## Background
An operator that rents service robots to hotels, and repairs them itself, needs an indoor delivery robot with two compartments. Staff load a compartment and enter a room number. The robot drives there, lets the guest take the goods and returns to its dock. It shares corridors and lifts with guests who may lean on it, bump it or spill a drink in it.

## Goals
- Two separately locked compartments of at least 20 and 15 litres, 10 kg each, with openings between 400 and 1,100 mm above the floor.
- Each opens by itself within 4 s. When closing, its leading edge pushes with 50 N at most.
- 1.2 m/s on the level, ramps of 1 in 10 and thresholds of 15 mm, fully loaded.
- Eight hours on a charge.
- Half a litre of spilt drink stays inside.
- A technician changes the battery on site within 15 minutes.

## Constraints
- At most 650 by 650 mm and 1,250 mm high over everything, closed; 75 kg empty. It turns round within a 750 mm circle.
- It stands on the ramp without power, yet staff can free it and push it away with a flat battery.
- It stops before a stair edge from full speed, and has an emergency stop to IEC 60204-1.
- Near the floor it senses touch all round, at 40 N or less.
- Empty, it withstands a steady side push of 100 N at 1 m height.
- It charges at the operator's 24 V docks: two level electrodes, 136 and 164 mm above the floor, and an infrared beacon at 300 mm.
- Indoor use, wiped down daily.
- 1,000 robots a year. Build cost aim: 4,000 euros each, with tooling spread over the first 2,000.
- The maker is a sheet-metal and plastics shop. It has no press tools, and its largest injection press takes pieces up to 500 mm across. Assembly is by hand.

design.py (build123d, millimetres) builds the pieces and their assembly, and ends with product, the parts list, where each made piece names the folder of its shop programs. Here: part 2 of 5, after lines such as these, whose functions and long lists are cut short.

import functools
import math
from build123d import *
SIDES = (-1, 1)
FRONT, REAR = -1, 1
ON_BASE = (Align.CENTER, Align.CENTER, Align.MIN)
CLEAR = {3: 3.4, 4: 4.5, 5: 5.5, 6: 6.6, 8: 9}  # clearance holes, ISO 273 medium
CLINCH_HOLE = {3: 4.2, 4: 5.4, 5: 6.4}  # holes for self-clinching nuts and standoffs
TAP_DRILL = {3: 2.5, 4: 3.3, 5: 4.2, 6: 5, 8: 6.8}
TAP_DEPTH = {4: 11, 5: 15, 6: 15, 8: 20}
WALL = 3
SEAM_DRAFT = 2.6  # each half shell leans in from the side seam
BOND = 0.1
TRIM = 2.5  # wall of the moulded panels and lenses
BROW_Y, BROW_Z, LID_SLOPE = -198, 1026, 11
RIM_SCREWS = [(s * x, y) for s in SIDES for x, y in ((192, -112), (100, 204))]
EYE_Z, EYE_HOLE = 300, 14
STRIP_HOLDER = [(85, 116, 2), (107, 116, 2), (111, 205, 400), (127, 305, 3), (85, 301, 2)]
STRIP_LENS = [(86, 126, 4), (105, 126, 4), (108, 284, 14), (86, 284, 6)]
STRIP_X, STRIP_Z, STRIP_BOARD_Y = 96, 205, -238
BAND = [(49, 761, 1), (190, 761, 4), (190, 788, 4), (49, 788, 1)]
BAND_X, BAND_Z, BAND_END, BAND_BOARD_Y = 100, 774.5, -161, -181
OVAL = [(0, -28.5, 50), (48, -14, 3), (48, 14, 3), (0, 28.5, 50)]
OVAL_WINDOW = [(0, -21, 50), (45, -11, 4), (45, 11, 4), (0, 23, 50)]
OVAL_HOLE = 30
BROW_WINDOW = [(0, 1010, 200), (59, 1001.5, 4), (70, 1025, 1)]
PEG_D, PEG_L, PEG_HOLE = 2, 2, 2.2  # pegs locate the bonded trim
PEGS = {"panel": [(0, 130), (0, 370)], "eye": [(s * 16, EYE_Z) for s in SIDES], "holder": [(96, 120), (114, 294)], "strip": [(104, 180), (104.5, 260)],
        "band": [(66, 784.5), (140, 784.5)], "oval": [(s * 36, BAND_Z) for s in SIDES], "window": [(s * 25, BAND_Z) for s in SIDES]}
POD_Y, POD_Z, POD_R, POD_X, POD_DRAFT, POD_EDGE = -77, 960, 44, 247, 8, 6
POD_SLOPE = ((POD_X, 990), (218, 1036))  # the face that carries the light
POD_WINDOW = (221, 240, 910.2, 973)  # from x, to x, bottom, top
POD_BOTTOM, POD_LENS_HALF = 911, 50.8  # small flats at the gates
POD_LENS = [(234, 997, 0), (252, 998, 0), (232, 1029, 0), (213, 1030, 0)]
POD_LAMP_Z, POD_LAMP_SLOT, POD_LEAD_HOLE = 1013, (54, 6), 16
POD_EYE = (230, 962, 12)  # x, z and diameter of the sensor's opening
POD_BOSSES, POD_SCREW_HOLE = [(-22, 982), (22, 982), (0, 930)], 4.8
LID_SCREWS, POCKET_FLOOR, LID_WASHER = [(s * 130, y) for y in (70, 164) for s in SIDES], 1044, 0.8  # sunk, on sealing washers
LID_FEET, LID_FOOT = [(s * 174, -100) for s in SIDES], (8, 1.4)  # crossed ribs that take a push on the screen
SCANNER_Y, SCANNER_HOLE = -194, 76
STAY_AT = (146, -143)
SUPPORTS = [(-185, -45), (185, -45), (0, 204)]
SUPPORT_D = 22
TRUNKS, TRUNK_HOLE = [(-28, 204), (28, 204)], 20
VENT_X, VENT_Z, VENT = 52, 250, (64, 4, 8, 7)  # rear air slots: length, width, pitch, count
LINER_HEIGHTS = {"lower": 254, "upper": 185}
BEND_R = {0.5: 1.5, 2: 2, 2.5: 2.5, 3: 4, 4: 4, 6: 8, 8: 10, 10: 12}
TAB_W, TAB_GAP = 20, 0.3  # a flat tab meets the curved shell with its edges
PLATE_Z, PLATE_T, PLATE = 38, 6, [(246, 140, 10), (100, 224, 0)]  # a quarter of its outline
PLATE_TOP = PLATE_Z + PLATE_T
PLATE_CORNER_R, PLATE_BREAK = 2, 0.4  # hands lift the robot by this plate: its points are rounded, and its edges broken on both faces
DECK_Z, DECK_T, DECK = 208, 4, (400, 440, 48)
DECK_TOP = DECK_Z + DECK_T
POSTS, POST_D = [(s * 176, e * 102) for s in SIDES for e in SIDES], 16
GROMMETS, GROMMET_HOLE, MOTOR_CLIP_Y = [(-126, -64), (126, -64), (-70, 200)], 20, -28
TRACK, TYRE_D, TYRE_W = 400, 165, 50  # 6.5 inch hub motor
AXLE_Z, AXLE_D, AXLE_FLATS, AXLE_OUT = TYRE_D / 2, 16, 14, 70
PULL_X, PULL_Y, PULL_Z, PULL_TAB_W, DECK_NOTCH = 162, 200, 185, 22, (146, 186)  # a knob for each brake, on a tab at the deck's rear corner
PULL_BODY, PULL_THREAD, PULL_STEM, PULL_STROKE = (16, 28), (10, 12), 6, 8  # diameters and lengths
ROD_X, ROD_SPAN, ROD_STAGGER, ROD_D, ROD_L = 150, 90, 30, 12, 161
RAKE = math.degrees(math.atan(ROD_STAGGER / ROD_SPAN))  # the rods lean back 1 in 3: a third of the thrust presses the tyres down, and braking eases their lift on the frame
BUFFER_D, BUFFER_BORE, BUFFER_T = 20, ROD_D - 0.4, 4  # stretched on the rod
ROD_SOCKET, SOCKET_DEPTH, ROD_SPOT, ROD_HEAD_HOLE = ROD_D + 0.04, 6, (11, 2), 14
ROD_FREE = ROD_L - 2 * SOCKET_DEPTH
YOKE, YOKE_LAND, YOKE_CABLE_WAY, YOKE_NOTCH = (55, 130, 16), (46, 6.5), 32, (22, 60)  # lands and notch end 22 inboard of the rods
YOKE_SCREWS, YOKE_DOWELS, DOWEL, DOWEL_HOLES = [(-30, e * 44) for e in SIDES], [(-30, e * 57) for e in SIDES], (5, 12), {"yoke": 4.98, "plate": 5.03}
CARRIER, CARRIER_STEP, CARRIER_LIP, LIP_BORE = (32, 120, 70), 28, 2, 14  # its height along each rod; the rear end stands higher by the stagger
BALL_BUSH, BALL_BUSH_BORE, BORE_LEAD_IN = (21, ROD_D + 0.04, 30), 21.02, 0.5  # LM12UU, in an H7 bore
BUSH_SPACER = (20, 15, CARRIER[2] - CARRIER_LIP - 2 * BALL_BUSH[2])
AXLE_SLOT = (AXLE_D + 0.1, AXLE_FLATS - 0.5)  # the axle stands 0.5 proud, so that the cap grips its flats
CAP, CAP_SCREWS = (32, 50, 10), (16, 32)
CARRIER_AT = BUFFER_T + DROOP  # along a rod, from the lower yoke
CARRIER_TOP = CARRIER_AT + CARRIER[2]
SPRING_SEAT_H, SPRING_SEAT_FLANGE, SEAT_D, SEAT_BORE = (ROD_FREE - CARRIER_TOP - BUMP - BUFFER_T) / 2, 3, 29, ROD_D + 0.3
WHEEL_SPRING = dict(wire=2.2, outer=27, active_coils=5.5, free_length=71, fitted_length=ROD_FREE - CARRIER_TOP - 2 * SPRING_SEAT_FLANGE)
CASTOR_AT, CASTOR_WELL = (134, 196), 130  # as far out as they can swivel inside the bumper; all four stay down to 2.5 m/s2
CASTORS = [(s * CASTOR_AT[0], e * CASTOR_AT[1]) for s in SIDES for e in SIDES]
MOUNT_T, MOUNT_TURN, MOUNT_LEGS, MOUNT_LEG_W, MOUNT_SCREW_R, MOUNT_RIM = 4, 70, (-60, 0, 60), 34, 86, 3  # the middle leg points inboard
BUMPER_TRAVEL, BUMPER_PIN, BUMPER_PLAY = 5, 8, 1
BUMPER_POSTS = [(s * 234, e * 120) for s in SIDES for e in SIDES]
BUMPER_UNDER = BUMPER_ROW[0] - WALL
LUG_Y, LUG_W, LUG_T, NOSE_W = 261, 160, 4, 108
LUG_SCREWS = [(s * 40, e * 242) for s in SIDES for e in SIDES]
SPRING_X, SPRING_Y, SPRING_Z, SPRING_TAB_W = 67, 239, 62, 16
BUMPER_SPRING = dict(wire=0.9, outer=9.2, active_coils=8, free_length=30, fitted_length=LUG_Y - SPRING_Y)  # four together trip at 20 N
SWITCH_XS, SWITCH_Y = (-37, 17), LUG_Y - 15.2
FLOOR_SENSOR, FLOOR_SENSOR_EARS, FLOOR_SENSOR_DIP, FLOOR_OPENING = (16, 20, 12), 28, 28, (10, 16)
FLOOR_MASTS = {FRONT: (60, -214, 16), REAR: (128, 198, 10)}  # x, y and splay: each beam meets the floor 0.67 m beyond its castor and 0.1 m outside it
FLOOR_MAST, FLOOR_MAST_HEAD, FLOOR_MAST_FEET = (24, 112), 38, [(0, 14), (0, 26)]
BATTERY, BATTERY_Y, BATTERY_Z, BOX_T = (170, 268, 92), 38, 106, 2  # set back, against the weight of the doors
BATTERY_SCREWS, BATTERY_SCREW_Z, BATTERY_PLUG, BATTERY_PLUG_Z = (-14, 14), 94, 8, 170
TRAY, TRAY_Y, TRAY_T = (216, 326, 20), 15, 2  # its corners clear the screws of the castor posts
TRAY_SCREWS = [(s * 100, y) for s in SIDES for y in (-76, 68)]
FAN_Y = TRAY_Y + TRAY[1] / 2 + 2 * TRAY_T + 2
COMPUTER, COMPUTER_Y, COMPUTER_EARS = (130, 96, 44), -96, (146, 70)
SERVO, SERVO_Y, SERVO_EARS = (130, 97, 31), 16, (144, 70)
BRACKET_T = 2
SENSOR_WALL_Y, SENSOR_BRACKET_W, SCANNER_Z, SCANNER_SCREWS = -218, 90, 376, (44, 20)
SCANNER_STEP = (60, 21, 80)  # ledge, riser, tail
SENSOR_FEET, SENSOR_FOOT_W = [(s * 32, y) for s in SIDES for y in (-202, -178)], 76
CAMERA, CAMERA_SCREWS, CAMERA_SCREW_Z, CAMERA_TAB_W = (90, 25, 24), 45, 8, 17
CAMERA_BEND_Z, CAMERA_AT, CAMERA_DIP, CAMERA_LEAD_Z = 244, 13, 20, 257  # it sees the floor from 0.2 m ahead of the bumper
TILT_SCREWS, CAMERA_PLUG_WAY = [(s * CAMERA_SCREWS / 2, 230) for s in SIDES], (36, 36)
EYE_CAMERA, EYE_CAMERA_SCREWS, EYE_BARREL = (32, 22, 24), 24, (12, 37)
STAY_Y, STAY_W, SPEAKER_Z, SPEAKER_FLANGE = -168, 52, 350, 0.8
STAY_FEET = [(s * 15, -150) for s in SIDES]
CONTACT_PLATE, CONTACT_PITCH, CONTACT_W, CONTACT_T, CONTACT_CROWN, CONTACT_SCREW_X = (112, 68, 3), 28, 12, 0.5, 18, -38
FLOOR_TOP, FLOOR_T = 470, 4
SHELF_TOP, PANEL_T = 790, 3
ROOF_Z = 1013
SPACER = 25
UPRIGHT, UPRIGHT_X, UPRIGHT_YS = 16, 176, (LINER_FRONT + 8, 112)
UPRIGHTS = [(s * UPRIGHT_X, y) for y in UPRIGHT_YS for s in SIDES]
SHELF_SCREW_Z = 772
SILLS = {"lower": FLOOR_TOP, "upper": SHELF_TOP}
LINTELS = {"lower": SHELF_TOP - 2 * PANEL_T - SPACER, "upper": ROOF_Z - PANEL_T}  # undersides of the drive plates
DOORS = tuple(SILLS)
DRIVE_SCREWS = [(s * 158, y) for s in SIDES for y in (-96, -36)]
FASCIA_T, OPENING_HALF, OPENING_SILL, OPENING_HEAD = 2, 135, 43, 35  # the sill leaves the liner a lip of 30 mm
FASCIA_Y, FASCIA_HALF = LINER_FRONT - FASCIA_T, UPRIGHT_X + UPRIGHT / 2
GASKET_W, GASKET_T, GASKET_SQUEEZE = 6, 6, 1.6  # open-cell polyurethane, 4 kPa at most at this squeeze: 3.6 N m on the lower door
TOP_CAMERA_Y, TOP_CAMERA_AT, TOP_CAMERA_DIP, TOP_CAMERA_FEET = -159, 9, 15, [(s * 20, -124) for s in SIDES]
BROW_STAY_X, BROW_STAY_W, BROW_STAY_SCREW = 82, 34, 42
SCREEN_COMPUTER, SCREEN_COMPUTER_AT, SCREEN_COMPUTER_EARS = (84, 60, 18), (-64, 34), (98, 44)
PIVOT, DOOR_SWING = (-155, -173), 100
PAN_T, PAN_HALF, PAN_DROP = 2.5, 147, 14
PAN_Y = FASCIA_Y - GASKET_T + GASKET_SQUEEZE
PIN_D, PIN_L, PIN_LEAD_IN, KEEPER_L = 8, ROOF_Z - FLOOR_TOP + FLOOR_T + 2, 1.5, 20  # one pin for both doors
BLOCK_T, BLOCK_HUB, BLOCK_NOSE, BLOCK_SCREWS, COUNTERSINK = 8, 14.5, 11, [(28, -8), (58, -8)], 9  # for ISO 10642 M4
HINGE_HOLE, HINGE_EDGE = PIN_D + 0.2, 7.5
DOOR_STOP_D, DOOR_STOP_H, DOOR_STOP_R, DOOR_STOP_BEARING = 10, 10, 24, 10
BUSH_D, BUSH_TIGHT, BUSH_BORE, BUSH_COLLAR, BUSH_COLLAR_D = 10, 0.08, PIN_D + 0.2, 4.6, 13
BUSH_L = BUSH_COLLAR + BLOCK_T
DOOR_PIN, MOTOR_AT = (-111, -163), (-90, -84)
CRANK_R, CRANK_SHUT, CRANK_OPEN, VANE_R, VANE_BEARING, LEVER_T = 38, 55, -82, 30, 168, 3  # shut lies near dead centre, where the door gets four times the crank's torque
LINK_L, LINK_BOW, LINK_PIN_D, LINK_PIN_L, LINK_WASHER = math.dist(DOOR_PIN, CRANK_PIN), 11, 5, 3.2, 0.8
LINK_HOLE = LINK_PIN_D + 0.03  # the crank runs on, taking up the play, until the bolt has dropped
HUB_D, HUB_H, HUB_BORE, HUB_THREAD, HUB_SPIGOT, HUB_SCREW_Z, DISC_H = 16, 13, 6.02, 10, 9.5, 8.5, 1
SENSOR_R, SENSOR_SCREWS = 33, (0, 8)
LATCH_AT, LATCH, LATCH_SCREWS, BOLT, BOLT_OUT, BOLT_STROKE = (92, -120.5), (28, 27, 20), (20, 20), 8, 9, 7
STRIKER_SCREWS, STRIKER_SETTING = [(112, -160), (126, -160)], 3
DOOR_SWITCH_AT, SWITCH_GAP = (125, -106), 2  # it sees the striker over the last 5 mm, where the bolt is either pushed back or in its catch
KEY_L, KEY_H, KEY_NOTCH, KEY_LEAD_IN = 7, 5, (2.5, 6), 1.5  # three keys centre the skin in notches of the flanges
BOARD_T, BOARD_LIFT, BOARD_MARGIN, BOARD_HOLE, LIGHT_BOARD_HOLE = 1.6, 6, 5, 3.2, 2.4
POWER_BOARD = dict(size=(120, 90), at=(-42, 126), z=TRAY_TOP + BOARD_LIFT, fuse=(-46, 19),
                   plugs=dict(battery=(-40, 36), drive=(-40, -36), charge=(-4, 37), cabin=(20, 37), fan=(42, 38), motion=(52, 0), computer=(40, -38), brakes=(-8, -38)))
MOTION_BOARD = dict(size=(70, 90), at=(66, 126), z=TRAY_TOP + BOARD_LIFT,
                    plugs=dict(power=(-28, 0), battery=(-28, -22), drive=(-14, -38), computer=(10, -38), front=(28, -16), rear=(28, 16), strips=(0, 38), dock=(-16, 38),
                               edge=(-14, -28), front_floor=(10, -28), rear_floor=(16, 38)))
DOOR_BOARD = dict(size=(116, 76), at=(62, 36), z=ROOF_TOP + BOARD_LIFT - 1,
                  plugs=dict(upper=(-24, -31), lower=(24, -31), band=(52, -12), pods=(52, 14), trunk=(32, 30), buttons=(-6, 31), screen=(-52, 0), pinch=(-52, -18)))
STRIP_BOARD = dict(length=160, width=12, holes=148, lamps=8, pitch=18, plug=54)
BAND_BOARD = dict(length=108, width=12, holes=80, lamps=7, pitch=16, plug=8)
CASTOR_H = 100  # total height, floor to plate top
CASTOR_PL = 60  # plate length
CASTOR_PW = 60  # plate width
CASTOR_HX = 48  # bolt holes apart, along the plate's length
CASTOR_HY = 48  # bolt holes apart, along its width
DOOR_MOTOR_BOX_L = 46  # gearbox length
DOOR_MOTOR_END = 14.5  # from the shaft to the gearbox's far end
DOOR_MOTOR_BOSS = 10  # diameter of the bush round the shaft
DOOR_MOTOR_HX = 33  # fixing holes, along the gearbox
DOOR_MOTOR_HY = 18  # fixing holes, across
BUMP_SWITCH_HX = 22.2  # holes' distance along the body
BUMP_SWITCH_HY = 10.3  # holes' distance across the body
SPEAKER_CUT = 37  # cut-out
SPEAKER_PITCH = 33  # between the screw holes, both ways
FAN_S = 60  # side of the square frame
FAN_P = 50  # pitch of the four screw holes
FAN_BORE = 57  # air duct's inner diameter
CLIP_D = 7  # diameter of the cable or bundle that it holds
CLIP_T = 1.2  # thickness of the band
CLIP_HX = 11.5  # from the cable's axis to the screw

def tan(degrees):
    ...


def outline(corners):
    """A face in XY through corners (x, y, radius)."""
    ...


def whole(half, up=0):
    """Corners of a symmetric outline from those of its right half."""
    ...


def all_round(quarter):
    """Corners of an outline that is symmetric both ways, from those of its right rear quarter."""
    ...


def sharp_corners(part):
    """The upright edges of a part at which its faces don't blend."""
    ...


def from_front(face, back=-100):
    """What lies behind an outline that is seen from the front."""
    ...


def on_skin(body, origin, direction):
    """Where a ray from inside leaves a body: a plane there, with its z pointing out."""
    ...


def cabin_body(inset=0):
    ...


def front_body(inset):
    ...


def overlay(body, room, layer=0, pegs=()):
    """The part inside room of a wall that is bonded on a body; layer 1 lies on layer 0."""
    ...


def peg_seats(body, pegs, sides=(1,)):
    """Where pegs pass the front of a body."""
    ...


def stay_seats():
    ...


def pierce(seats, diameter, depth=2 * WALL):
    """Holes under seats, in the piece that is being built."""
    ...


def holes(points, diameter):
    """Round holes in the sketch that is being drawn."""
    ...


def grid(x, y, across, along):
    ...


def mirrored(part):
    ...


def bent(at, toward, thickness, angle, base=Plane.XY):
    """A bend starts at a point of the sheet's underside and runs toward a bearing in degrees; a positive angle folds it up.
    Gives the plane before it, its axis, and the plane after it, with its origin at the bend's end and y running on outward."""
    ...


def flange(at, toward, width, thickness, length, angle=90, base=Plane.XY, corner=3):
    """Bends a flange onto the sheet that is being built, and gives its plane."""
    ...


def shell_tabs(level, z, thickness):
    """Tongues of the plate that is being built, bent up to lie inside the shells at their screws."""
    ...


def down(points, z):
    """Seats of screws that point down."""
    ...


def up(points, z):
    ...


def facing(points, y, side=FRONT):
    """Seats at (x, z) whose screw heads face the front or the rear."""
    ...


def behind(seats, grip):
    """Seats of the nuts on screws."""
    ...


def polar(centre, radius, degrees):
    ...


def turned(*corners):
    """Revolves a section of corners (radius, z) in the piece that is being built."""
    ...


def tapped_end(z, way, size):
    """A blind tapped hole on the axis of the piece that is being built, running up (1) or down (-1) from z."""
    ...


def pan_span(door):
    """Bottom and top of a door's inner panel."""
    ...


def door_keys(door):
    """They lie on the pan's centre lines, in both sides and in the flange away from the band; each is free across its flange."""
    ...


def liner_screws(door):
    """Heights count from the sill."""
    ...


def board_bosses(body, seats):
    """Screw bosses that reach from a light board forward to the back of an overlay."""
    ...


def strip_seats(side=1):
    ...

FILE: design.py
def band_seats(side=1):
    return [Plane((side * BAND_X + s * BAND_BOARD["holes"] / 2, BAND_BOARD_Y, BAND_Z), z_dir=(0, -1, 0)) for s in SIDES]


@functools.cache
def make_right_strip_holder():
    with BuildPart() as holder:
        add(overlay(front_body, from_front(outline(STRIP_HOLDER)), pegs=PEGS["holder"]))
        pierce(peg_seats(front_body(-BOND - TRIM), PEGS["strip"]), PEG_HOLE)
        with BuildSketch(Plane.XZ):
            with Locations((STRIP_X, STRIP_Z)):
                SlotOverall(STRIP_BOARD["holes"] - 12, 10, rotation=90)  # lets the light through
        extrude(amount=300, mode=Mode.SUBTRACT)
        add(board_bosses(front_body, strip_seats()))
    return holder.part


def make_left_strip_holder():
    return mirrored(make_right_strip_holder())


@functools.cache
def make_right_strip_lens():
    return overlay(front_body, from_front(outline(STRIP_LENS)), 1, PEGS["strip"])


def make_left_strip_lens():
    return mirrored(make_right_strip_lens())


@functools.cache
def make_right_band_lens():
    with BuildPart() as room:
        loft([Plane.XZ.offset(210) * outline([(x - 2 * (x > BAND_X), z, r) for x, z, r in BAND]), Plane.XZ.offset(-BAND_END) * outline(BAND)])
    with BuildPart() as lens:
        add(overlay(cabin_body, room.part, pegs=PEGS["band"]))
        add(board_bosses(cabin_body, band_seats()))
    return lens.part


def make_left_band_lens():
    return mirrored(make_right_band_lens())


def make_oval_bezel():
    with BuildPart() as bezel:
        add(overlay(cabin_body, from_front(outline(whole(OVAL, BAND_Z))), pegs=PEGS["oval"]))
        pierce(peg_seats(cabin_body(-BOND - TRIM), PEGS["window"]), PEG_HOLE)
        pierce([Plane((0, -210, BAND_Z), z_dir=(0, -1, 0))], OVAL_HOLE, 20)  # takes the touch sensor
    return bezel.part


def make_oval_window():
    return overlay(cabin_body, from_front(outline(whole(OVAL_WINDOW, BAND_Z))), 1, PEGS["window"])


def make_brow_window():
    return overlay(cabin_body, from_front(outline(whole(BROW_WINDOW))))


@functools.cache
def pod_body(inset=0):
    """The right pod as a solid about y = 0: round below, sloping above."""
    (x0, z0), (x1, z1) = POD_SLOPE
    with BuildPart() as body:
        for x in (190, POD_X - inset):
            lean = (POD_X - x) * tan(POD_DRAFT)
            with BuildSketch(Plane.YZ.offset(x)):
                with Locations((0, POD_Z)):
                    Circle(POD_R + lean - inset)
                    Rectangle(2 * (POD_R + lean - inset), z1 - POD_Z + (x1 - x) * tan(POD_DRAFT) - inset, align=(Align.CENTER, Align.MIN))
        loft()
        split(bisect_by=Plane((x0, 0, z0), z_dir=(z1 - z0, 0, x0 - x1)).offset(-inset), keep=Keep.BOTTOM)
        root = body.faces().sort_by(Axis.X)[0].edges()
        fillet([e for e in body.edges() if e not in root and not (e.geom_type != GeomType.CIRCLE and e.bounding_box().size.X > 30 and e.center().Z < POD_Z + 1)], POD_EDGE - inset)
    return body.part


@functools.cache
def pod_moulding():
    here = Pos(0, POD_Y, 0)
    with BuildPart() as bosses:
        with Locations(*[Plane((200, POD_Y + y, z), z_dir=(1, 0, 0)) for y, z in POD_BOSSES]):
            Cone(4.15, 4.55, POD_X - 201, align=ON_BASE)
            Cone(1.8, 1.4, POD_X - 202, align=ON_BASE, mode=Mode.SUBTRACT)
    with BuildPart() as pod:
        add(here * pod_body())
        add(here * pod_body(TRIM), mode=Mode.SUBTRACT)
        add(bosses.part)
        add(cabin_body(-BOND / 2), mode=Mode.SUBTRACT)
        split(bisect_by=Plane.XY.offset(POD_BOTTOM))
        with BuildSketch(Plane.YZ):
            with Locations((POD_Y, POD_LAMP_Z)):
                SlotOverall(*POD_LAMP_SLOT)
        extrude(amount=POD_X, mode=Mode.SUBTRACT)
    return pod.part


@functools.cache
def make_right_pod():
    with BuildPart() as pod:
        add(pod_moulding())
        pierce([pod_eye()], POD_EYE[2], 8)
    return pod.part


def pod_eye():
    seat = on_skin(pod_body(), (POD_EYE[0], 0, POD_EYE[1]), (0, -1, 0))
    return Plane(seat.origin + Vector(0, POD_Y, 0), z_dir=seat.z_dir)


def make_left_pod():
    return mirrored(make_right_pod())


def make_pod_window():
    x0, x1, bottom, top = POD_WINDOW
    room = outline([(x0, bottom, 0), (x1, bottom, 0), (x1, top - 0.5, 0), (x0, top, 0)])
    return overlay(pod_body, from_front(room, 100))


def make_pod_lens():
    return overlay(pod_body, extrude(Plane.XZ * outline(POD_LENS), POD_LENS_HALF, both=True))


# ================================================================ Chassis

def switch_places():
    return [Rot(0, 0, turn) * Pos(x, SWITCH_Y, PLATE_TOP) for turn in (180, 0) for x in SWITCH_XS]


def switch_screws():
    return [tuple((place * Pos(s * BUMP_SWITCH_HX / 2, -s * BUMP_SWITCH_HY / 2)).position)[:2] for place in switch_places() for s in SIDES]


def mount_places():
    return [Location((x, y, CASTOR_H), (0, 0, math.copysign(MOUNT_TURN if x < 0 else 180 - MOUNT_TURN, -y))) for x, y in CASTORS]


def on_mount(place, points):
    return [tuple((place * Pos(*point)).position)[:2] for point in points]


def mount_feet():
    return [polar((0, 0), MOUNT_SCREW_R, leg) for leg in MOUNT_LEGS]


def mount_screws():
    return [point for place in mount_places() for point in on_mount(place, mount_feet())]


def castor_bolts(place):
    """From the innermost outward."""
    return sorted(on_mount(place, grid(0, 0, CASTOR_HX, CASTOR_HY)), key=lambda point: abs(point[0]))


def castor_posts():
    """A post on its innermost bolt ties each castor to the deck."""
    return [castor_bolts(place)[0] for place in mount_places()]


def drive_places():
    """On the axle in each carrier, with z up the rods."""
    return [Location((s * ROD_X, 0, AXLE_Z), (-RAKE, 0, 0)) for s in SIDES]


def up_rods(height):
    """How far along the rods a height lies."""
    return height / math.cos(math.radians(RAKE))


def yoke_rise():
    """Along a rod, from the back of a yoke to its land."""
    return (up_rods(DECK_Z - PLATE_TOP) - ROD_FREE) / 2


def beside_axle(along):
    """Places on a carrier's front and rear rod, so far from the lower yoke."""
    return [Pos(0, e * ROD_SPAN / 2, e * ROD_STAGGER / 2 + up_rods(PLATE_TOP - AXLE_Z) + yoke_rise() + along) for e in SIDES]


def on_rods(along, turn=0):
    return [Plane(drive * rod * Rot(turn, 0, 0)) for drive in drive_places() for rod in beside_axle(along)]


def rods_at(z):
    """Where the axes of the rods pass a level."""
    return [(rod.origin.X, rod.origin.Y + (z - rod.origin.Z) * tan(RAKE)) for rod in on_rods(0)]


def on_yokes(points, z, sides=SIDES):
    """Points of the yokes that lie against a level; their x counts outward."""
    return [(s * (ROD_X + x), y + (z - AXLE_Z) * tan(RAKE)) for s in sides for x, y in points]


def make_bottom_plate():
    bend = SPRING_Y - PLATE_T - BEND_R[PLATE_T]
    with BuildPart() as plate:
        with BuildSketch():
            add(outline(all_round(PLATE)))
            RectangleRounded(NOSE_W, 2 * (LUG_Y - BUMPER_TRAVEL), 3)  # carries the bumper switches, and stops the lugs
            with Locations(*[(s * SPRING_X, 0) for s in SIDES]):
                Rectangle(SPRING_TAB_W, 2 * bend)
            with Locations(*[(s * (TRACK / 2 + 20), 0) for s in SIDES]):
                RectangleRounded(TYRE_W + 50, TYRE_D + 13, 8, mode=Mode.SUBTRACT)
            with Locations(*on_yokes([(TRACK / 2 - ROD_X, 0)], PLATE_TOP)):
                RectangleRounded(2 * AXLE_OUT + 8, CAP[1] + 12, 6, mode=Mode.SUBTRACT)  # cap and motor come out downward
            holes(CASTORS, CASTOR_WELL)
            holes(POSTS + BUMPER_POSTS + on_yokes(YOKE_SCREWS, PLATE_TOP), CLEAR[6])
            holes(on_yokes(YOKE_DOWELS, PLATE_TOP), DOWEL_HOLES["plate"])
            holes(rods_at(PLATE_Z + PLATE_T / 2), ROD_HEAD_HOLE)
            holes(mount_screws(), 6)
            holes(switch_screws(), 3)
        extrude(amount=PLATE_T)
        fillet([edge for edge in sharp_corners(plate.part) if abs(edge.center().X) > CASTOR_AT[0]], PLATE_CORNER_R)
        for x, y in grid(0, 0, 2 * SPRING_X, 2 * bend):
            flange((x, y), math.copysign(90, y), SPRING_TAB_W, PLATE_T, 22)
        pierce([seat for end in SIDES for seat in facing([(s * SPRING_X, SPRING_Z - PLATE_Z) for s in SIDES], end * SPRING_Y, end)], 4)
    return plate.part


def clip_places():
    """Clips of the motor cables, on posts above the deck, and of the trunks, behind the shelf."""
    return ([Plane((x, MOTOR_CLIP_Y, DECK_TOP + SPACER), (-x, 0, 0), (0, 0, 1)) for x, _ in GROMMETS[:2]]
            + [Plane((x, y - CLIP_T - CLIP_D / 2, SHELF_SCREW_Z), (-x, 0, 0), (0, 1, 0)) for x, y in TRUNKS])


def clip_seats(lift=0):
    return [Plane(place.location * Pos(CLIP_HX, 0, lift)) for place in clip_places()]


def clip_posts():
    return [tuple(seat.origin)[:2] for seat in clip_seats()[:2]]


def make_deck():
    (width, length, corner), (notch_x, notch_y), bend = DECK, DECK_NOTCH, PULL_Y - DECK_T - BEND_R[DECK_T]
    with BuildPart() as deck:
        with BuildSketch():
            add(outline(whole([(width / 2, -length / 2, corner), (width / 2, notch_y, 12), (notch_x, notch_y, 0), (notch_x, length / 2, 3)])))
            with Locations(*[(s * PULL_X, notch_y) for s in SIDES]):
                Rectangle(PULL_TAB_W, 2 * (bend - notch_y))
        extrude(amount=DECK_T)
        shell_tabs("deck", DECK_Z, DECK_T)
        for s in SIDES:
            flange((s * PULL_X, bend), 90, PULL_TAB_W, DECK_T, DECK_Z - BEND_R[DECK_T] - PULL_Z + PULL_TAB_W / 2, -90)
        pierce(facing([(s * PULL_X, PULL_Z - DECK_Z) for s in SIDES], PULL_Y, REAR), PULL_THREAD[0] + 0.5)
        with BuildSketch():
            for points, diameter in ((POSTS + castor_posts() + on_yokes(YOKE_SCREWS, DECK_Z), CLEAR[6]), (rods_at(DECK_Z + DECK_T / 2), ROD_HEAD_HOLE), (SUPPORTS, CLEAR[8]), (GROMMETS, GROMMET_HOLE),
                                     (TRAY_SCREWS, CLEAR[4]), (SENSOR_FEET + stay_feet() + floor_mast_feet() + clip_posts(), 4)):
                with Locations(*points):
                    Circle(diameter / 2)
            with Locations((0, -88), (0, 30)):
                RectangleRounded(166, 106, 4)  # clears the tray's nuts, and lets air down
        extrude(amount=DECK_T, mode=Mode.SUBTRACT)
    return deck.part


def pillar(diameter, length, size):
    radius = diameter / 2
    with BuildPart() as part:
        turned((0, 0), (radius - 0.5, 0), (radius, 0.5), (radius, length - 0.5), (radius - 0.5, length), (0, length))
        tapped_end(0, 1, size)
        tapped_end(length, -1, size)
    return part.part


def make_post():
    return pillar(POST_D, DECK_Z - PLATE_TOP, 6)


def make_castor_post():
    return pillar(POST_D, DECK_Z - CASTOR_H - MOUNT_T, 6)


def make_cabin_support():
    return pillar(SUPPORT_D, FLOOR_TOP - FLOOR_T - DECK_TOP, 8)


def make_guide_rod():
    return pillar(ROD_D, ROD_L, 6)


def make_bumper_post():
    height, radius, pin = BUMPER_UNDER - PLATE_TOP, POST_D / 2, BUMPER_PIN / 2
    top = height + WALL + BUMPER_PLAY
    with BuildPart() as post:
        turned((0, 0), (radius - 0.5, 0), (radius, 0.5), (radius, height - 0.5), (radius - 0.5, height), (pin, height), (pin, top - 0.3), (pin - 0.3, top), (0, top))
        tapped_end(0, 1, 6)
        tapped_end(top, -1, 4)
    return post.part


def yoke_lands():
    """Square to the rods: under the front one, the motor's cable and the rear one."""
    return [Plane(Rot(-RAKE, 0, 0) * Pos(0, e * ROD_SPAN / 2, e * ROD_STAGGER / 2 + yoke_rise())) for e in (-1, 0, 1)]


@functools.cache
def make_right_rod_yoke():
    """One below and one above hold the rods parallel and the springs captive; cap and axle sink into its notch."""
    (width, length, height), (inboard, gap), sockets, middle = YOKE, YOKE_NOTCH, yoke_lands()[::2], yoke_lands()[1]
    with BuildPart() as yoke:
        with Locations(((CARRIER[0] - width) / 2, 0)):
            Box(width, length, height, align=ON_BASE)
        with BuildSketch(*sockets):
            with Locations((width / 2 - inboard, 0)):
                RectangleRounded(width, *YOKE_LAND)
        extrude(amount=height, mode=Mode.SUBTRACT)
        with Locations(middle):
            Box(2 * width, YOKE_CABLE_WAY, height, align=ON_BASE, mode=Mode.SUBTRACT)
            with Locations((width / 2 - inboard, 0)):
                Box(width, gap, 4 * height, mode=Mode.SUBTRACT)
        pierce(sockets, ROD_SOCKET, SOCKET_DEPTH)
        pierce(sockets, CLEAR[6], height)
        with Locations(*behind(sockets, yoke_rise() - ROD_SPOT[1])):
            Cylinder(ROD_SPOT[0] / 2, height, align=ON_BASE, mode=Mode.SUBTRACT)
        pierce(up(YOKE_SCREWS, 0), 6, height)
        pierce(up(YOKE_DOWELS, 0), DOWEL_HOLES["yoke"], height)
    return yoke.part


def make_left_rod_yoke():
    return mirrored(make_right_rod_yoke())


def make_bush_spacer():
    return ring(*BUSH_SPACER)


def make_spring_seat():
    bore, spigot, draft = SEAT_BORE / 2, WHEEL_SPRING["outer"] / 2 - WHEEL_SPRING["wire"] - 0.2, SPRING_SEAT_H * tan(0.6)
    with BuildPart() as seat:
        turned((bore + draft, 0), (SEAT_D / 2, 0), (SEAT_D / 2, SPRING_SEAT_FLANGE), (spigot, SPRING_SEAT_FLANGE), (spigot - draft, SPRING_SEAT_H), (bore, SPRING_SEAT_H))
    return seat.part


def ring(outer, bore, height):
    with BuildPart() as part:
        with BuildSketch():
            Circle(outer / 2)
            Circle(bore / 2, mode=Mode.SUBTRACT)
        extrude(amount=height)
    return part.part


def make_buffer():
    return ring(BUFFER_D, BUFFER_BORE, BUFFER_T)


def coil(spring):
    return ring(spring["outer"], spring["outer"] - 2 * spring["wire"], spring["fitted_length"])


def make_wheel_spring():
    return coil(WHEEL_SPRING)


def make_bumper_spring():
    return coil(BUMPER_SPRING)


def carrier_levels():
    """From the axle: undersides of the front end, of the middle and of the rear end."""
    front, rear = (place.position.Z for place in beside_axle(CARRIER_AT))
    return front, AXLE_FLATS / 2 - AXLE_SLOT[1], rear


def make_carrier():
    """Each bore takes two ball bushes and their spacer, between a lip below and the spring's seat above."""
    (width, length, height), (front, middle, rear), bores = CARRIER, carrier_levels(), [Plane(place) for place in beside_axle(CARRIER_TOP)]
    with BuildPart() as carrier:
        with BuildSketch(Plane.YZ):
            Polygon((-length / 2, front), (-CARRIER_STEP, front), (-CARRIER_STEP, middle), (CARRIER_STEP, middle), (CARRIER_STEP, rear), (length / 2, rear),
                    (length / 2, rear + height), (CARRIER_STEP, rear + height), (CARRIER_STEP, front + height), (-length / 2, front + height), align=None)
        extrude(amount=width / 2, both=True)
        with Locations((0, 0, middle)):
            Box(width, *AXLE_SLOT, align=ON_BASE, mode=Mode.SUBTRACT)
        with Locations(*bores):
            CounterSinkHole(BALL_BUSH_BORE / 2, BALL_BUSH_BORE / 2 + BORE_LEAD_IN, height - CARRIER_LIP, 90)
        pierce(bores, LIP_BORE, height)
        pierce(up(grid(0, 0, *CAP_SCREWS), middle), 5, TAP_DEPTH[5])
        pierce(up(grid(0, 0, *CAP_SCREWS), middle), TAP_DRILL[5], TAP_DEPTH[5] + 3)
    return carrier.part


def make_axle_cap():
    with BuildPart() as cap:
        with BuildSketch():
            RectangleRounded(*CAP[:2], 4)
            holes(grid(0, 0, *CAP_SCREWS), CLEAR[5])
        extrude(amount=CAP[2])
    return cap.part


def make_castor_mount():
    """A table on three legs that reaches out over a corner of the bottom plate."""
    radius = BEND_R[MOUNT_T]
    arm, leg = CASTOR_WELL / 2 - radius, CASTOR_H - PLATE_TOP - MOUNT_T - 2 * radius
    with BuildPart() as mount:
        with BuildSketch():
            RectangleRounded(CASTOR_PL + 2 * MOUNT_RIM, CASTOR_PW + 2 * MOUNT_RIM, 6)
            for bearing in MOUNT_LEGS:
                with Locations(polar((0, 0), arm / 2, bearing)):
                    Rectangle(arm, MOUNT_LEG_W, rotation=bearing)
            holes(grid(0, 0, CASTOR_HX, CASTOR_HY), CLEAR[6])
        extrude(amount=MOUNT_T)
        for bearing in MOUNT_LEGS:
            wall = flange(polar((0, 0), arm, bearing), bearing, MOUNT_LEG_W, MOUNT_T, leg, -90, corner=0)
            flange((0, leg), 90, MOUNT_LEG_W, MOUNT_T, 22, 90, wall)
        pierce(down(mount_feet(), PLATE_TOP + MOUNT_T - CASTOR_H), CLEAR[6])
    return mount.part


def make_bumper_lug():
    """Hangs under the bumper; it seats two springs, presses two switches and lands on the edge of the bottom plate."""
    radius = BEND_R[LUG_T]
    with BuildPart() as lug:
        with BuildSketch():
            add(outline(whole([(LUG_W / 2, -29, 3), (LUG_W / 2, -radius, 0)])))
            holes([(x, y - LUG_Y) for x, y in LUG_SCREWS if y > 0], 4)
        extrude(amount=LUG_T)
        flange((0, -radius), 90, LUG_W, LUG_T, BUMPER_UNDER - LUG_T - radius - PLATE_Z, -90)
        pierce(facing([(s * SPRING_X, SPRING_Z - BUMPER_UNDER + LUG_T) for s in SIDES], 0), 4)
    return lug.part


def make_battery_box():
    radius = BEND_R[BOX_T]
    half, length, wall = BATTERY[0] / 2 + 1 - radius, BATTERY[1] - 2 * (radius + BOX_T), DECK_Z - BATTERY_Z - 2 * radius - BOX_T
    with BuildPart() as box:
        with BuildSketch():
            Rectangle(2 * half, length - 8)
            Rectangle(50, length)
            with GridLocations(44, 116, 3, 2):
                SlotOverall(84, 20, rotation=90, mode=Mode.SUBTRACT)
        extrude(amount=BOX_T)
        for s in SIDES:
            side = flange((s * half, 0), 90 - s * 90, length - 8, BOX_T, wall, corner=0)
            flange((0, wall), 90, length - 8, BOX_T, 19, -90, side)
        flange((0, length / 2), 90, 50, BOX_T, 18, -90)
        pierce(down([(x, y - BATTERY_Y) for x, y in TRAY_SCREWS], DECK_Z - BATTERY_Z + BOX_T), CLINCH_HOLE[4])
        pierce(facing([(x, BATTERY_SCREW_Z - BATTERY_Z + BOX_T) for x in BATTERY_SCREWS], BATTERY[1] / 2, REAR), CLINCH_HOLE[4])
    return box.part


def board_holes(board):
    return grid(*board["at"], *[size - 2 * BOARD_MARGIN for size in board["size"]])


def unit_screws():
    return grid(0, COMPUTER_Y, *COMPUTER_EARS) + grid(0, SERVO_Y, *SERVO_EARS)


def make_tray():
    bend, z = FAN_Y - TRAY_T - BEND_R[TRAY_T], VENT_Z - DECK_TOP
    with BuildPart() as tray:
        with BuildSketch():
            with Locations((0, TRAY_Y)):
                RectangleRounded(*TRAY)
            with Locations((VENT_X, bend - 5)):
                Rectangle(FAN_S + 8, 10)
            holes(TRAY_SCREWS, CLEAR[4])
            holes(unit_screws(), CLINCH_HOLE[4])
            holes(board_holes(POWER_BOARD) + board_holes(MOTION_BOARD), CLINCH_HOLE[3])
        extrude(amount=TRAY_T)
        flange((VENT_X, bend), 90, FAN_S + 8, TRAY_T, z + FAN_S / 2)
        pierce(facing([(VENT_X, z)], FAN_Y, REAR), FAN_BORE)
        pierce(facing(grid(VENT_X, z, FAN_P, FAN_P), FAN_Y, REAR), CLINCH_HOLE[4])
    return tray.part


def camera_screws(z, span=CAMERA_SCREWS):
    return [(s * span / 2, z + CAMERA_SCREW_Z) for s in SIDES]

def make_sensor_bracket():
    """A channel that stands on the deck, with two cameras on its web and the scanner on top; its tail closes the notch in the shell."""
    bend, height = BRACKET_T + BEND_R[BRACKET_T], SCANNER_Z - DECK_TOP
    web, (ledge, riser, tail) = Plane.XZ.offset(-BRACKET_T), SCANNER_STEP
    with BuildPart() as bracket:
        with BuildSketch(web):
            with Locations((0, height / 2)):
                Rectangle(SENSOR_BRACKET_W, height - 2 * bend)
            holes([(x, z - DECK_TOP) for x, z in TILT_SCREWS] + camera_screws(EYE_Z - DECK_TOP, EYE_CAMERA_SCREWS), CLEAR[3])
            holes([(0, EYE_Z - DECK_TOP)], 18)
            with Locations((0, CAMERA_LEAD_Z - DECK_TOP)):
                RectangleRounded(*CAMERA_PLUG_WAY, 6, mode=Mode.SUBTRACT)
        extrude(amount=BRACKET_T)
        flange((0, bend), -90, SENSOR_FOOT_W, BRACKET_T, 46, -90, web)
        top = flange((0, height - bend), 90, SENSOR_BRACKET_W, BRACKET_T, ledge, -90, web, corner=0)
        wall = flange((0, ledge), 90, SENSOR_BRACKET_W, BRACKET_T, riser, 90, top, corner=0)
        flange((0, riser), 90, SENSOR_BRACKET_W, BRACKET_T, tail, SEAM_DRAFT - 90, wall)
        pierce(down([(x, y - SENSOR_WALL_Y) for x, y in SENSOR_FEET], BRACKET_T), CLEAR[4])
        pierce(down(grid(0, SCANNER_Y - SENSOR_WALL_Y, *SCANNER_SCREWS), height), CLEAR[3])
    return bracket.part


def camera_seats(place):
    """Seats of the screws behind a depth camera."""
    return [Plane(place * seat.location) for seat in facing(camera_screws(0), BRACKET_T, REAR)]


def lower_camera_place():
    leg = bent((0, CAMERA_BEND_Z), 90, BRACKET_T, CAMERA_DIP, Plane.XZ.offset(-SENSOR_WALL_Y))[2]
    return leg.location * Location((0, CAMERA_AT, BRACKET_T), (-90, 0, 0))


def make_tilt_plate():
    """Lies on the sensor bracket's web; its two tabs lean the lower depth camera toward the floor."""
    web, half = Plane.XZ.offset(-SENSOR_WALL_Y), (CAMERA_SCREWS + CAMERA_TAB_W) / 2
    with BuildPart() as plate:
        with BuildSketch(web):
            add(outline(whole([(half, TILT_SCREWS[0][1] - 8, 3), (half, CAMERA_BEND_Z, 0), (half - CAMERA_TAB_W, CAMERA_BEND_Z, 0), (half - CAMERA_TAB_W, CAMERA_BEND_Z - 4, 0)])))
            holes(TILT_SCREWS, 3)
        extrude(amount=BRACKET_T)
        for s in SIDES:
            flange((s * CAMERA_SCREWS / 2, CAMERA_BEND_Z), 90, CAMERA_TAB_W, BRACKET_T, CAMERA_AT + CAMERA_SCREW_Z + 5, CAMERA_DIP, web, corner=2)
        pierce(camera_seats(lower_camera_place()), CLEAR[3])
    return plate.part


def floor_mast_places():
    return [Location((s * x, y, DECK_TOP), (0, 0, s * splay if end == FRONT else 180 - s * splay)) for end, (x, y, splay) in FLOOR_MASTS.items() for s in SIDES]


def floor_mast_feet():
    return [point for place in floor_mast_places() for point in on_mount(place, FLOOR_MAST_FEET)]


def floor_mast_head():
    """Where the sensor sits on its mast, with z along the beam."""
    return bent((0, FLOOR_MAST[1]), 90, BRACKET_T, FLOOR_SENSOR_DIP, Plane.XZ.offset(-BRACKET_T))[2].location * Pos(0, FLOOR_MAST_HEAD / 2, BRACKET_T)


def floor_sensor_seats():
    return [Plane(place * floor_mast_head()) for place in floor_mast_places()]


def floor_sensor_ears(place, lift=0):
    return [Plane(place * Pos(0, s * FLOOR_SENSOR_EARS / 2, lift)) for s in SIDES]


def make_floor_sensor_mast():
    (width, height), bend, web = FLOOR_MAST, BRACKET_T + BEND_R[BRACKET_T], Plane.XZ.offset(-BRACKET_T)
    with BuildPart() as mast:
        with BuildSketch(web):
            with Locations((0, (height + bend) / 2)):
                Rectangle(width, height - bend)
        extrude(amount=BRACKET_T)
        flange((0, bend), -90, width, BRACKET_T, FLOOR_MAST_FEET[1][1] + 6 - bend, -90, web)
        flange((0, height), 90, width, BRACKET_T, FLOOR_MAST_HEAD, FLOOR_SENSOR_DIP, web)
        pierce(down(FLOOR_MAST_FEET, BRACKET_T), CLEAR[4])
        pierce(floor_sensor_ears(floor_mast_head()), 3)
    return mast.part


def stay_feet():
    return [(s * STAY_AT[0] + x, y) for s in SIDES for x, y in STAY_FEET]


def make_shell_stay():
    """Carries a speaker, and the shoulder of the front shell."""
    bend, web = BRACKET_T + BEND_R[BRACKET_T], Plane.XZ.offset(-BRACKET_T)
    seat = stay_seats()[1].offset(-WALL)
    screw = seat.origin - Vector(STAY_AT[0], STAY_Y, DECK_TOP)
    top = screw.Z - (screw.Y - bend) * tan(SEAM_DRAFT) - bend / math.cos(math.radians(SEAM_DRAFT))
    with BuildPart() as stay:
        with BuildSketch(web):
            with Locations((0, (top + bend) / 2)):
                Rectangle(STAY_W, top - bend)
            holes([(0, SPEAKER_Z - DECK_TOP)], SPEAKER_CUT)
            holes(grid(0, SPEAKER_Z - DECK_TOP, SPEAKER_PITCH, SPEAKER_PITCH), CLINCH_HOLE[3])
        extrude(amount=BRACKET_T)
        flange((0, bend), -90, STAY_W, BRACKET_T, 24, -90, web)
        flange((0, top), 90, STAY_W, BRACKET_T, 32, SEAM_DRAFT - 90, web)
        pierce(down([(x, y - STAY_Y) for x, y in STAY_FEET], BRACKET_T), CLEAR[4])
        pierce([Plane(screw, z_dir=seat.z_dir)], CLINCH_HOLE[4])
    return stay.part


def make_contact_plate():
    with BuildPart() as plate:
        with BuildSketch():
            RectangleRounded(*CONTACT_PLATE[:2], 10)
            with GridLocations(1, CONTACT_PITCH, 1, 2):
                RectangleRounded(CONTACT_CROWN + 18, CONTACT_W + 2, 1, mode=Mode.SUBTRACT)
                holes([(CONTACT_SCREW_X, 0)], CLEAR[3])
        extrude(amount=CONTACT_PLATE[2])
    return plate.part


def make_charging_contact():
    """A leaf that bows out through the contact plate: one foot is screwed down, the other holds its preload against the plate."""
    crown, ramp, foot = CONTACT_CROWN, 8, 26
    height = (2 * BEND_R[CONTACT_T] + CONTACT_T) * (1 - math.sqrt(0.5)) + ramp * math.sqrt(0.5)
    top = Plane.XY.offset(height - CONTACT_T)
    with BuildPart() as contact:
        with BuildSketch(top):
            Rectangle(crown, CONTACT_W)
        extrude(amount=CONTACT_T)
        for s in SIDES:
            slope = flange((s * crown / 2, 0), 90 - s * 90, CONTACT_W, CONTACT_T, ramp, -45, top, corner=0)
            flange((0, ramp), 90, CONTACT_W, CONTACT_T, foot, 45, slope, corner=2)
        pierce(down([(CONTACT_SCREW_X, 0)], 0), CLEAR[3])
    return contact.part


# ================================================================ Cabin frame

def door_stop():
    return polar(PIVOT, DOOR_STOP_R, DOOR_STOP_BEARING)


def make_cabin_floor():
    with BuildPart() as floor:
        with BuildSketch():
            with BuildLine():
                ThreePointArc((-185, -155), (0, -229), (185, -155))
                ThreePointArc((-185, 168), (0, 226), (185, 168))
                for s in SIDES:
                    Polyline((s * 185, -155), (s * 216, -90), (s * 216, 100), (s * 185, 168))
            make_face()
            with Locations(PIVOT):
                Circle(HINGE_EDGE)
        extrude(amount=FLOOR_T)
        shell_tabs("floor", FLOOR_TOP - FLOOR_T, FLOOR_T)
        with BuildSketch():
            for points, diameter in ((SUPPORTS, CLEAR[8]), (UPRIGHTS, CLEAR[5]), (TRUNKS, TRUNK_HOLE), (RIM_SCREWS, 4), ([PIVOT], HINGE_HOLE), ([door_stop()], CLEAR[6])):
                with Locations(*points):
                    Circle(diameter / 2)
            with GridLocations(84, 84, 3, 3):
                Circle(30)
        extrude(amount=FLOOR_T, mode=Mode.SUBTRACT)
    return floor.part


def shelf_seats():
    """Seats of the nuts in the shelf's tabs."""
    return [Plane((x - math.copysign(UPRIGHT / 2 + PANEL_T, x), y, SHELF_SCREW_Z), (0, 1, 0), (-x, 0, 0)) for x, y in UPRIGHTS]


def make_shelf():
    bend, z = UPRIGHT_X - UPRIGHT / 2 - PANEL_T - BEND_R[PANEL_T], SHELF_TOP - PANEL_T
    (front, rear), clip_bend = UPRIGHT_YS, clip_places()[2].origin.Y - PANEL_T - BEND_R[PANEL_T]
    with BuildPart() as shelf:
        with BuildSketch():
            add(outline(whole([(100, -191, 200), (167, -178, 8), (167, front - 18, 3), (bend - 4, front - 18, 0), (bend - 4, front + 18, 0), (180, front + 18, 3),
                               (180, rear - 18, 3), (bend - 4, rear - 18, 0), (bend - 4, 190, 30)])))
            with Locations((0, front), (0, rear)):
                Rectangle(2 * bend, TAB_W)
            Rectangle(70, clip_bend, align=(Align.CENTER, Align.MIN))
        extrude(amount=PANEL_T)
        shell_tabs("shelf", z, PANEL_T)
        flange((0, clip_bend), 90, 70, PANEL_T, 19, -90)
        for x, y in UPRIGHTS:
            flange((math.copysign(bend, x), y), 90 - math.copysign(90, x), TAB_W, PANEL_T, 19, -90)
        for seats, size in ((shelf_seats(), 5), (clip_seats()[2:], 4)):
            pierce([Plane(seat.origin - Vector(0, 0, z), z_dir=seat.z_dir) for seat in seats], CLINCH_HOLE[size])
        pierce(down(DRIVE_SCREWS, PANEL_T), CLEAR[4])
        pierce(down([PIVOT], PANEL_T), HINGE_HOLE)
        pierce(down([DOOR_PIN], PANEL_T), 11)  # the lower door's link pin goes in here
        pierce(down([door_stop()], PANEL_T), CLEAR[6])
        with BuildSketch():
            with Locations((MOTOR_AT[0] + 25, MOTOR_AT[1])):
                RectangleRounded(90, 40, 6)  # room for the lower door's motor
        extrude(amount=PANEL_T, mode=Mode.SUBTRACT)
    return shelf.part


def make_roof():
    with BuildPart() as roof:
        with BuildSketch():
            add(outline(whole([(148, -10, 6), (148, -136, 4), (186, -136, 4), (186, 130, 20), (140, 188, 20)])))
        extrude(amount=PANEL_T)
        shell_tabs("roof", ROOF_Z, PANEL_T)
        with BuildSketch():
            for points, diameter in ((UPRIGHTS, CLEAR[5]), (DRIVE_SCREWS + LID_SCREWS + LID_FEET, CLEAR[4]), (board_holes(DOOR_BOARD), CLINCH_HOLE[3]), (grid(*SCREEN_COMPUTER_AT, *SCREEN_COMPUTER_EARS), CLINCH_HOLE[4])):
                with Locations(*points):
                    Circle(diameter / 2)
        extrude(amount=PANEL_T, mode=Mode.SUBTRACT)
    return roof.part


def fascia_screws(door):
    """Heights count from the sill."""
    return [(s * UPRIGHT_X, z) for s in SIDES for z in (OPENING_SILL + 20, LINER_HEIGHTS[door] - 24)]  # the lower holes stay above a spill


def upright(front):
    length = ROOF_Z - FLOOR_TOP
    with BuildPart() as bar:
        Box(UPRIGHT, UPRIGHT, length, align=ON_BASE)
        tapped_end(0, 1, 5)
        tapped_end(length, -1, 5)
        pierce([Plane((UPRIGHT / 2, 0, SHELF_SCREW_Z - FLOOR_TOP), z_dir=(1, 0, 0))], CLEAR[5], UPRIGHT)
        if front:
            pierce(upright_face_seats(), 4, UPRIGHT)
    return bar.part


def upright_face_seats():
    return facing([(0, SILLS[door] + z - FLOOR_TOP) for door in DOORS for x, z in fascia_screws(door) if x > 0], -UPRIGHT / 2)


def make_front_upright():
    return upright(True)


def make_rear_upright():
    return upright(False)


def doorway_corners(door, more=0):
    half, low, high = OPENING_HALF + more, OPENING_SILL - more, LINTELS[door] - SILLS[door] - OPENING_HEAD + more
    return whole([(half, low, 14 + more), (half, high, 14 + more)])


def doorway(door, more=0):
    return outline(doorway_corners(door, more))


def fascia(door):
    height = LINTELS[door] - SILLS[door]
    with BuildPart() as frame:
        with BuildSketch():
            add(outline(whole([(FASCIA_HALF, 0.5, 3), (FASCIA_HALF, height - 0.5, 3)])))
            add(doorway(door), mode=Mode.SUBTRACT)
            holes(fascia_screws(door) + liner_screws(door), CLEAR[4])
            with Locations((DOOR_PIN[0] + 21, height), (STRIKER_SCREWS[0][0] + 8, height)):
                RectangleRounded(64, 2 * PAN_DROP + 6, 3, mode=Mode.SUBTRACT)  # for link and striker
        extrude(amount=FASCIA_T)
    return frame.part


def make_lower_fascia():
    return fascia("lower")


def make_upper_fascia():
    return fascia("upper")


def gasket(door):
    with BuildPart() as seal:
        with BuildSketch():
            add(doorway(door, GASKET_W))
            add(doorway(door), mode=Mode.SUBTRACT)
        extrude(amount=GASKET_T)
    return seal.part


def make_lower_gasket():
    return gasket("lower")


def make_upper_gasket():
    return gasket("upper")


def upper_camera_place():
    leg = bent((0, TOP_CAMERA_Y), -90, BRACKET_T, 90 - TOP_CAMERA_DIP)[2]
    return leg.location * Location((0, TOP_CAMERA_AT, 0), (-90, 0, 180))


def make_camera_bracket():
    half = (CAMERA_SCREWS + CAMERA_TAB_W) / 2
    with BuildPart() as bracket:
        with BuildSketch():
            add(outline(whole([(half - CAMERA_TAB_W, 4, 0), (half - CAMERA_TAB_W, 0, 0), (half, 0, 0), (half, 44, 3)], TOP_CAMERA_Y)))
            holes(TOP_CAMERA_FEET, CLEAR[4])
        extrude(amount=BRACKET_T)
        for s in SIDES:
            flange((s * CAMERA_SCREWS / 2, TOP_CAMERA_Y), -90, CAMERA_TAB_W, BRACKET_T, TOP_CAMERA_AT + CAMERA_SCREW_Z + 5, 90 - TOP_CAMERA_DIP, corner=2)
        pierce(camera_seats(upper_camera_place()), CLEAR[3])
    return bracket.part


@functools.cache
def brow_stay_places():
    seats = [on_skin(cabin_body(WALL), (s * BROW_STAY_X, -100, BROW_Z - 4), (0, -1, 0)).offset(-2 * BOND) for s in SIDES]
    return [Plane((seat.origin.X, seat.origin.Y, ROOF_Z), seat.x_dir).location for seat in seats]


def brow_stay_screws():
    return [point for place in brow_stay_places() for point in on_mount(place, [(0, BROW_STAY_SCREW)])]


def make_brow_stay():
    """Its tab is bonded behind the strip of shell over the upper doorway; its foot is screwed to the drive plate."""
    bend = BRACKET_T + BEND_R[BRACKET_T]
    with BuildPart() as stay:
        with BuildSketch():
            add(outline(whole([(BROW_STAY_W / 2, bend, 0), (BROW_STAY_W / 2, BROW_STAY_SCREW + 8, 3)])))
            holes([(0, BROW_STAY_SCREW)], CLEAR[4])
        extrude(amount=BRACKET_T)
        flange((0, bend), -90, BROW_STAY_W, BRACKET_T, BROW_Z - ROOF_Z - bend, corner=2)
    return stay.part


# ================================================================ Doors and their drives

def block_screws():
    return [(PIVOT[0] + x, PIVOT[1] + y) for x, y in BLOCK_SCREWS]


def door_pan(door):
    """The door's inner panel. Its four flanges are bonded to the skin's ribs; top and bottom one carry the hinge blocks."""
    bend = PAN_T + BEND_R[PAN_T]
    (low, high), half = pan_span(door), PAN_HALF - bend
    back, middle, flat = Plane.XZ.offset(-PAN_Y), (low + high) / 2, high - low - 2 * bend

    def reach(x, z):
        return PAN_Y - bend - on_skin(cabin_body(WALL), (x, -100, z), (0, -1, 0)).origin.Y - BOND

    with BuildPart() as pan:
        with BuildSketch(back):
            with Locations((0, middle)):
                Rectangle(2 * half - 8, flat)
                Rectangle(2 * half, flat - 8)
        extrude(amount=PAN_T)
        for s in SIDES:
            wall = flange((s * half, middle), 90 - s * 90, flat - 8, PAN_T, 0, base=back)
            with BuildSketch(wall):
                with BuildLine():
                    edge = Spline([(u, reach(PAN_HALF, middle - s * u)) for u in [(flat - 8) * (k / 8 - 0.5) for k in range(9)]])
                    Polyline(edge @ 1, (flat / 2 - 4, 0), (4 - flat / 2, 0), edge @ 0)
                make_face()
            extrude(amount=PAN_T, dir=wall.z_dir)
        for s, z in ((-1, low + PAN_T), (1, high)):
            leaf = flange((0, middle + s * flat / 2), s * 90, 2 * half - 8, PAN_T, 0, base=back)
            with BuildSketch(leaf):
                with BuildLine():
                    edge = Spline([(x, reach(x, z)) for x in [(half - 4) * (k / 6 - 1) for k in range(13)]])
                    Polyline(edge @ 1, (half - 4, 0), (4 - half, 0), edge @ 0)
                make_face()
            extrude(amount=PAN_T, dir=leaf.z_dir)
        slot, depth = KEY_NOTCH
        notch = outline(whole([(slot / 2 + KEY_LEAD_IN, -5, 0), (slot / 2 + KEY_LEAD_IN, 0.5, 0), (slot / 2, 0.5 + KEY_LEAD_IN, 0), (slot / 2, depth, 0)]))
        for x, z, *_ in door_keys(door):
            edge = PAN_Y - bend - reach(PAN_HALF if x else 0, z)
            extrude(Location((x, edge, z), (0, 90 if x else 0, 0)) * notch, amount=KEY_L / 2, both=True, mode=Mode.SUBTRACT)
        pierce(down([DOOR_PIN, *block_screws()], high) + up(block_screws(), low), CLINCH_HOLE[4], PAN_T)
        pierce(down(STRIKER_SCREWS, high), CLINCH_HOLE[3], PAN_T)
    return pan.part


def make_lower_door_pan():
    return door_pan("lower")


def make_upper_door_pan():
    return door_pan("upper")


def make_hinge_block():
    """Its nose meets the door stop when the door is wide open. It is countersunk on both faces, and serves above and below."""
    nose = DOOR_STOP_BEARING + DOOR_SWING + math.degrees(math.asin((BLOCK_NOSE + DOOR_STOP_D) / 2 / DOOR_STOP_R))
    end, middle = BLOCK_SCREWS[1][0] + 8, BLOCK_SCREWS[1][1]
    with BuildPart() as hinge:
        with BuildSketch():
            Circle(BLOCK_HUB / 2)
            add(outline([(0, -7, 0), (22, middle - 6, 20), (end, middle - 6, 3), (end, middle + 6, 3), (17, middle + 6, 3), (9, 12, 6), (-8, 12, 0)]))
            RectangleRounded(DOOR_STOP_R + 1, BLOCK_NOSE, 2, rotation=nose, align=(Align.MIN, Align.CENTER))
            holes([(0, 0)], BUSH_D)
        extrude(amount=BLOCK_T)
        with Locations(*down(BLOCK_SCREWS, BLOCK_T), *up(BLOCK_SCREWS, 0)):
            CounterSinkHole(CLEAR[4] / 2, COUNTERSINK / 2, BLOCK_T, 90)
    return hinge.part


def make_hinge_bush():
    bore, seat, top = BUSH_BORE / 2, (BUSH_D + BUSH_TIGHT) / 2, BUSH_L
    with BuildPart() as bush:
        turned((bore, 0), (BUSH_COLLAR_D / 2, 0), (BUSH_COLLAR_D / 2, BUSH_COLLAR), (seat, BUSH_COLLAR), (seat, top - 0.3), (seat - 0.3, top), (bore, top))
    return bush.part


def make_hinge_pin():
    """It hangs from its keeper."""
    radius = PIN_D / 2
    with BuildPart() as pin:
        turned((0, -PIN_L), (radius - PIN_LEAD_IN, -PIN_L), (radius, PIN_LEAD_IN - PIN_L), (radius, -0.5), (radius - 0.5, 0), (0, 0))
        tapped_end(0, -1, 4)
    return pin.part


def keeper_screw():
    return PIVOT[0], PIVOT[1] + KEEPER_L


def make_pin_keeper():
    with BuildPart() as keeper:
        with BuildSketch():
            with Locations((0, KEEPER_L / 2)):
                SlotCenterToCenter(KEEPER_L, 13, rotation=90)
            holes([(0, 0), (0, KEEPER_L)], CLEAR[4])
        extrude(amount=BRACKET_T)
    return keeper.part


def door_switch_places():
    """One switch lies over the striker when the door is shut, the other over the crank's vane when it is open."""
    bearing = CRANK_OPEN + VANE_BEARING
    return Location(DOOR_SWITCH_AT, 90), Location(polar(MOTOR_AT, SENSOR_R, bearing), bearing)


def sensor_screws():
    return [point for place in door_switch_places() for point in on_mount(place, [(r, 0) for r in SENSOR_SCREWS])]


def motor_screws():
    return grid(MOTOR_AT[0] + DOOR_MOTOR_BOX_L / 2 - DOOR_MOTOR_END, MOTOR_AT[1], DOOR_MOTOR_HX, DOOR_MOTOR_HY)


def latch_screws(at=LATCH_AT):
    return grid(*at, *LATCH_SCREWS)[::3]


def make_drive_plate():
    front, lobe = PIVOT[1] - HINGE_EDGE, PIVOT[0] + DOOR_STOP_R + DOOR_STOP_D
    with BuildPart() as plate:
        with BuildSketch():
            add(outline([(-165, front, 10), (lobe, front, 8), (lobe, -141, 8), (-100, -141, 8), (-100, -162, 4), (100, -162, 4), (100, -141, 8), (165, -141, 4), (165, -22, 4), (-165, -22, 4)]))
            holes(DRIVE_SCREWS + TOP_CAMERA_FEET, CLEAR[4])
            holes([keeper_screw(), *brow_stay_screws()], CLINCH_HOLE[4])
            holes(motor_screws() + sensor_screws() + latch_screws(), CLEAR[3])
            holes([MOTOR_AT], DOOR_MOTOR_BOSS + 1)
            holes([PIVOT], HINGE_HOLE)
            holes([door_stop()], CLEAR[6])
        extrude(amount=PANEL_T)
    return plate.part


def make_clutch_hub():
    """The crank is squeezed against its shoulder by a disc spring, and the nut is set to slip at 1.35 N m."""
    outer, thread, bore = HUB_D / 2, HUB_THREAD / 2, HUB_BORE / 2
    with BuildPart() as hub:
        turned((bore, -HUB_SPIGOT), (thread - 0.6, -HUB_SPIGOT), (thread, 0.6 - HUB_SPIGOT), (thread, 0), (outer, 0), (outer, HUB_H), (bore + 0.4, HUB_H), (bore, HUB_H - 0.4))
        pierce([Plane((-outer, 0, HUB_SCREW_Z), z_dir=(-1, 0, 0))], 4, outer)
    return hub.part


def make_crank():
    with BuildPart() as crank:
        with BuildSketch():
            Circle(11)
            for reach, bearing in ((CRANK_R, 0), (VANE_R - 6, VANE_BEARING)):
                with Locations(polar((0, 0), reach / 2, bearing)):
                    SlotCenterToCenter(reach, 13, rotation=bearing)
            holes([(0, 0)], HUB_THREAD + 0.2)
            holes([(CRANK_R, 0)], 4)
        extrude(amount=LEVER_T)
    return crank.part


def make_link():
    """Bowed, to pass the clutch hub when the door is shut."""
    with BuildPart() as link:
        with BuildSketch():
            SlotArc(Edge.make_three_point_arc((0, 0), (LINK_L / 2, -LINK_BOW), (LINK_L, 0)), 12)
            holes([(0, 0), (LINK_L, 0)], LINK_HOLE)
        extrude(amount=LEVER_T)
    return link.part


def make_striker():
    edge, y = LATCH_AT[0] + LATCH[0] / 2 + 3, LATCH_AT[1]
    catch = y + BOLT / 2 + 0.3
    with BuildPart() as striker:
        with BuildSketch():
            add(outline([(edge - 3, -168, 3), (edge + 23, -168, 3), (edge + 23, catch + 8, 3), (edge + 4, catch + 8, 2), (edge, catch + 3, 1),
                         (edge, catch, 0), (edge + 7, catch, 0), (edge + 7, y - BOLT / 2 - 2, 1), (edge, y - BOLT / 2 - 2, 0), (edge, -144, 6), (edge - 3, -150, 6)]))
            with Locations(*STRIKER_SCREWS):
                SlotCenterToCenter(STRIKER_SETTING, CLEAR[3], rotation=90, mode=Mode.SUBTRACT)
        extrude(amount=LEVER_T)
    return striker.part


# ================================================================ Boards

def bare_board(board):
    with BuildPart() as laminate:
        with BuildSketch():
            RectangleRounded(*board["size"], 3)
            holes(grid(0, 0, *[size - 2 * BOARD_MARGIN for size in board["size"]]), BOARD_HOLE)
            if "fuse" in board:
                holes([board["fuse"]], 2.4)  # for the peg of the ATO fuse holder
        extrude(amount=BOARD_T)
    return laminate.part


def make_power_board():
    return bare_board(POWER_BOARD)


def make_motion_board():
    return bare_board(MOTION_BOARD)


def make_door_board():
    return bare_board(DOOR_BOARD)
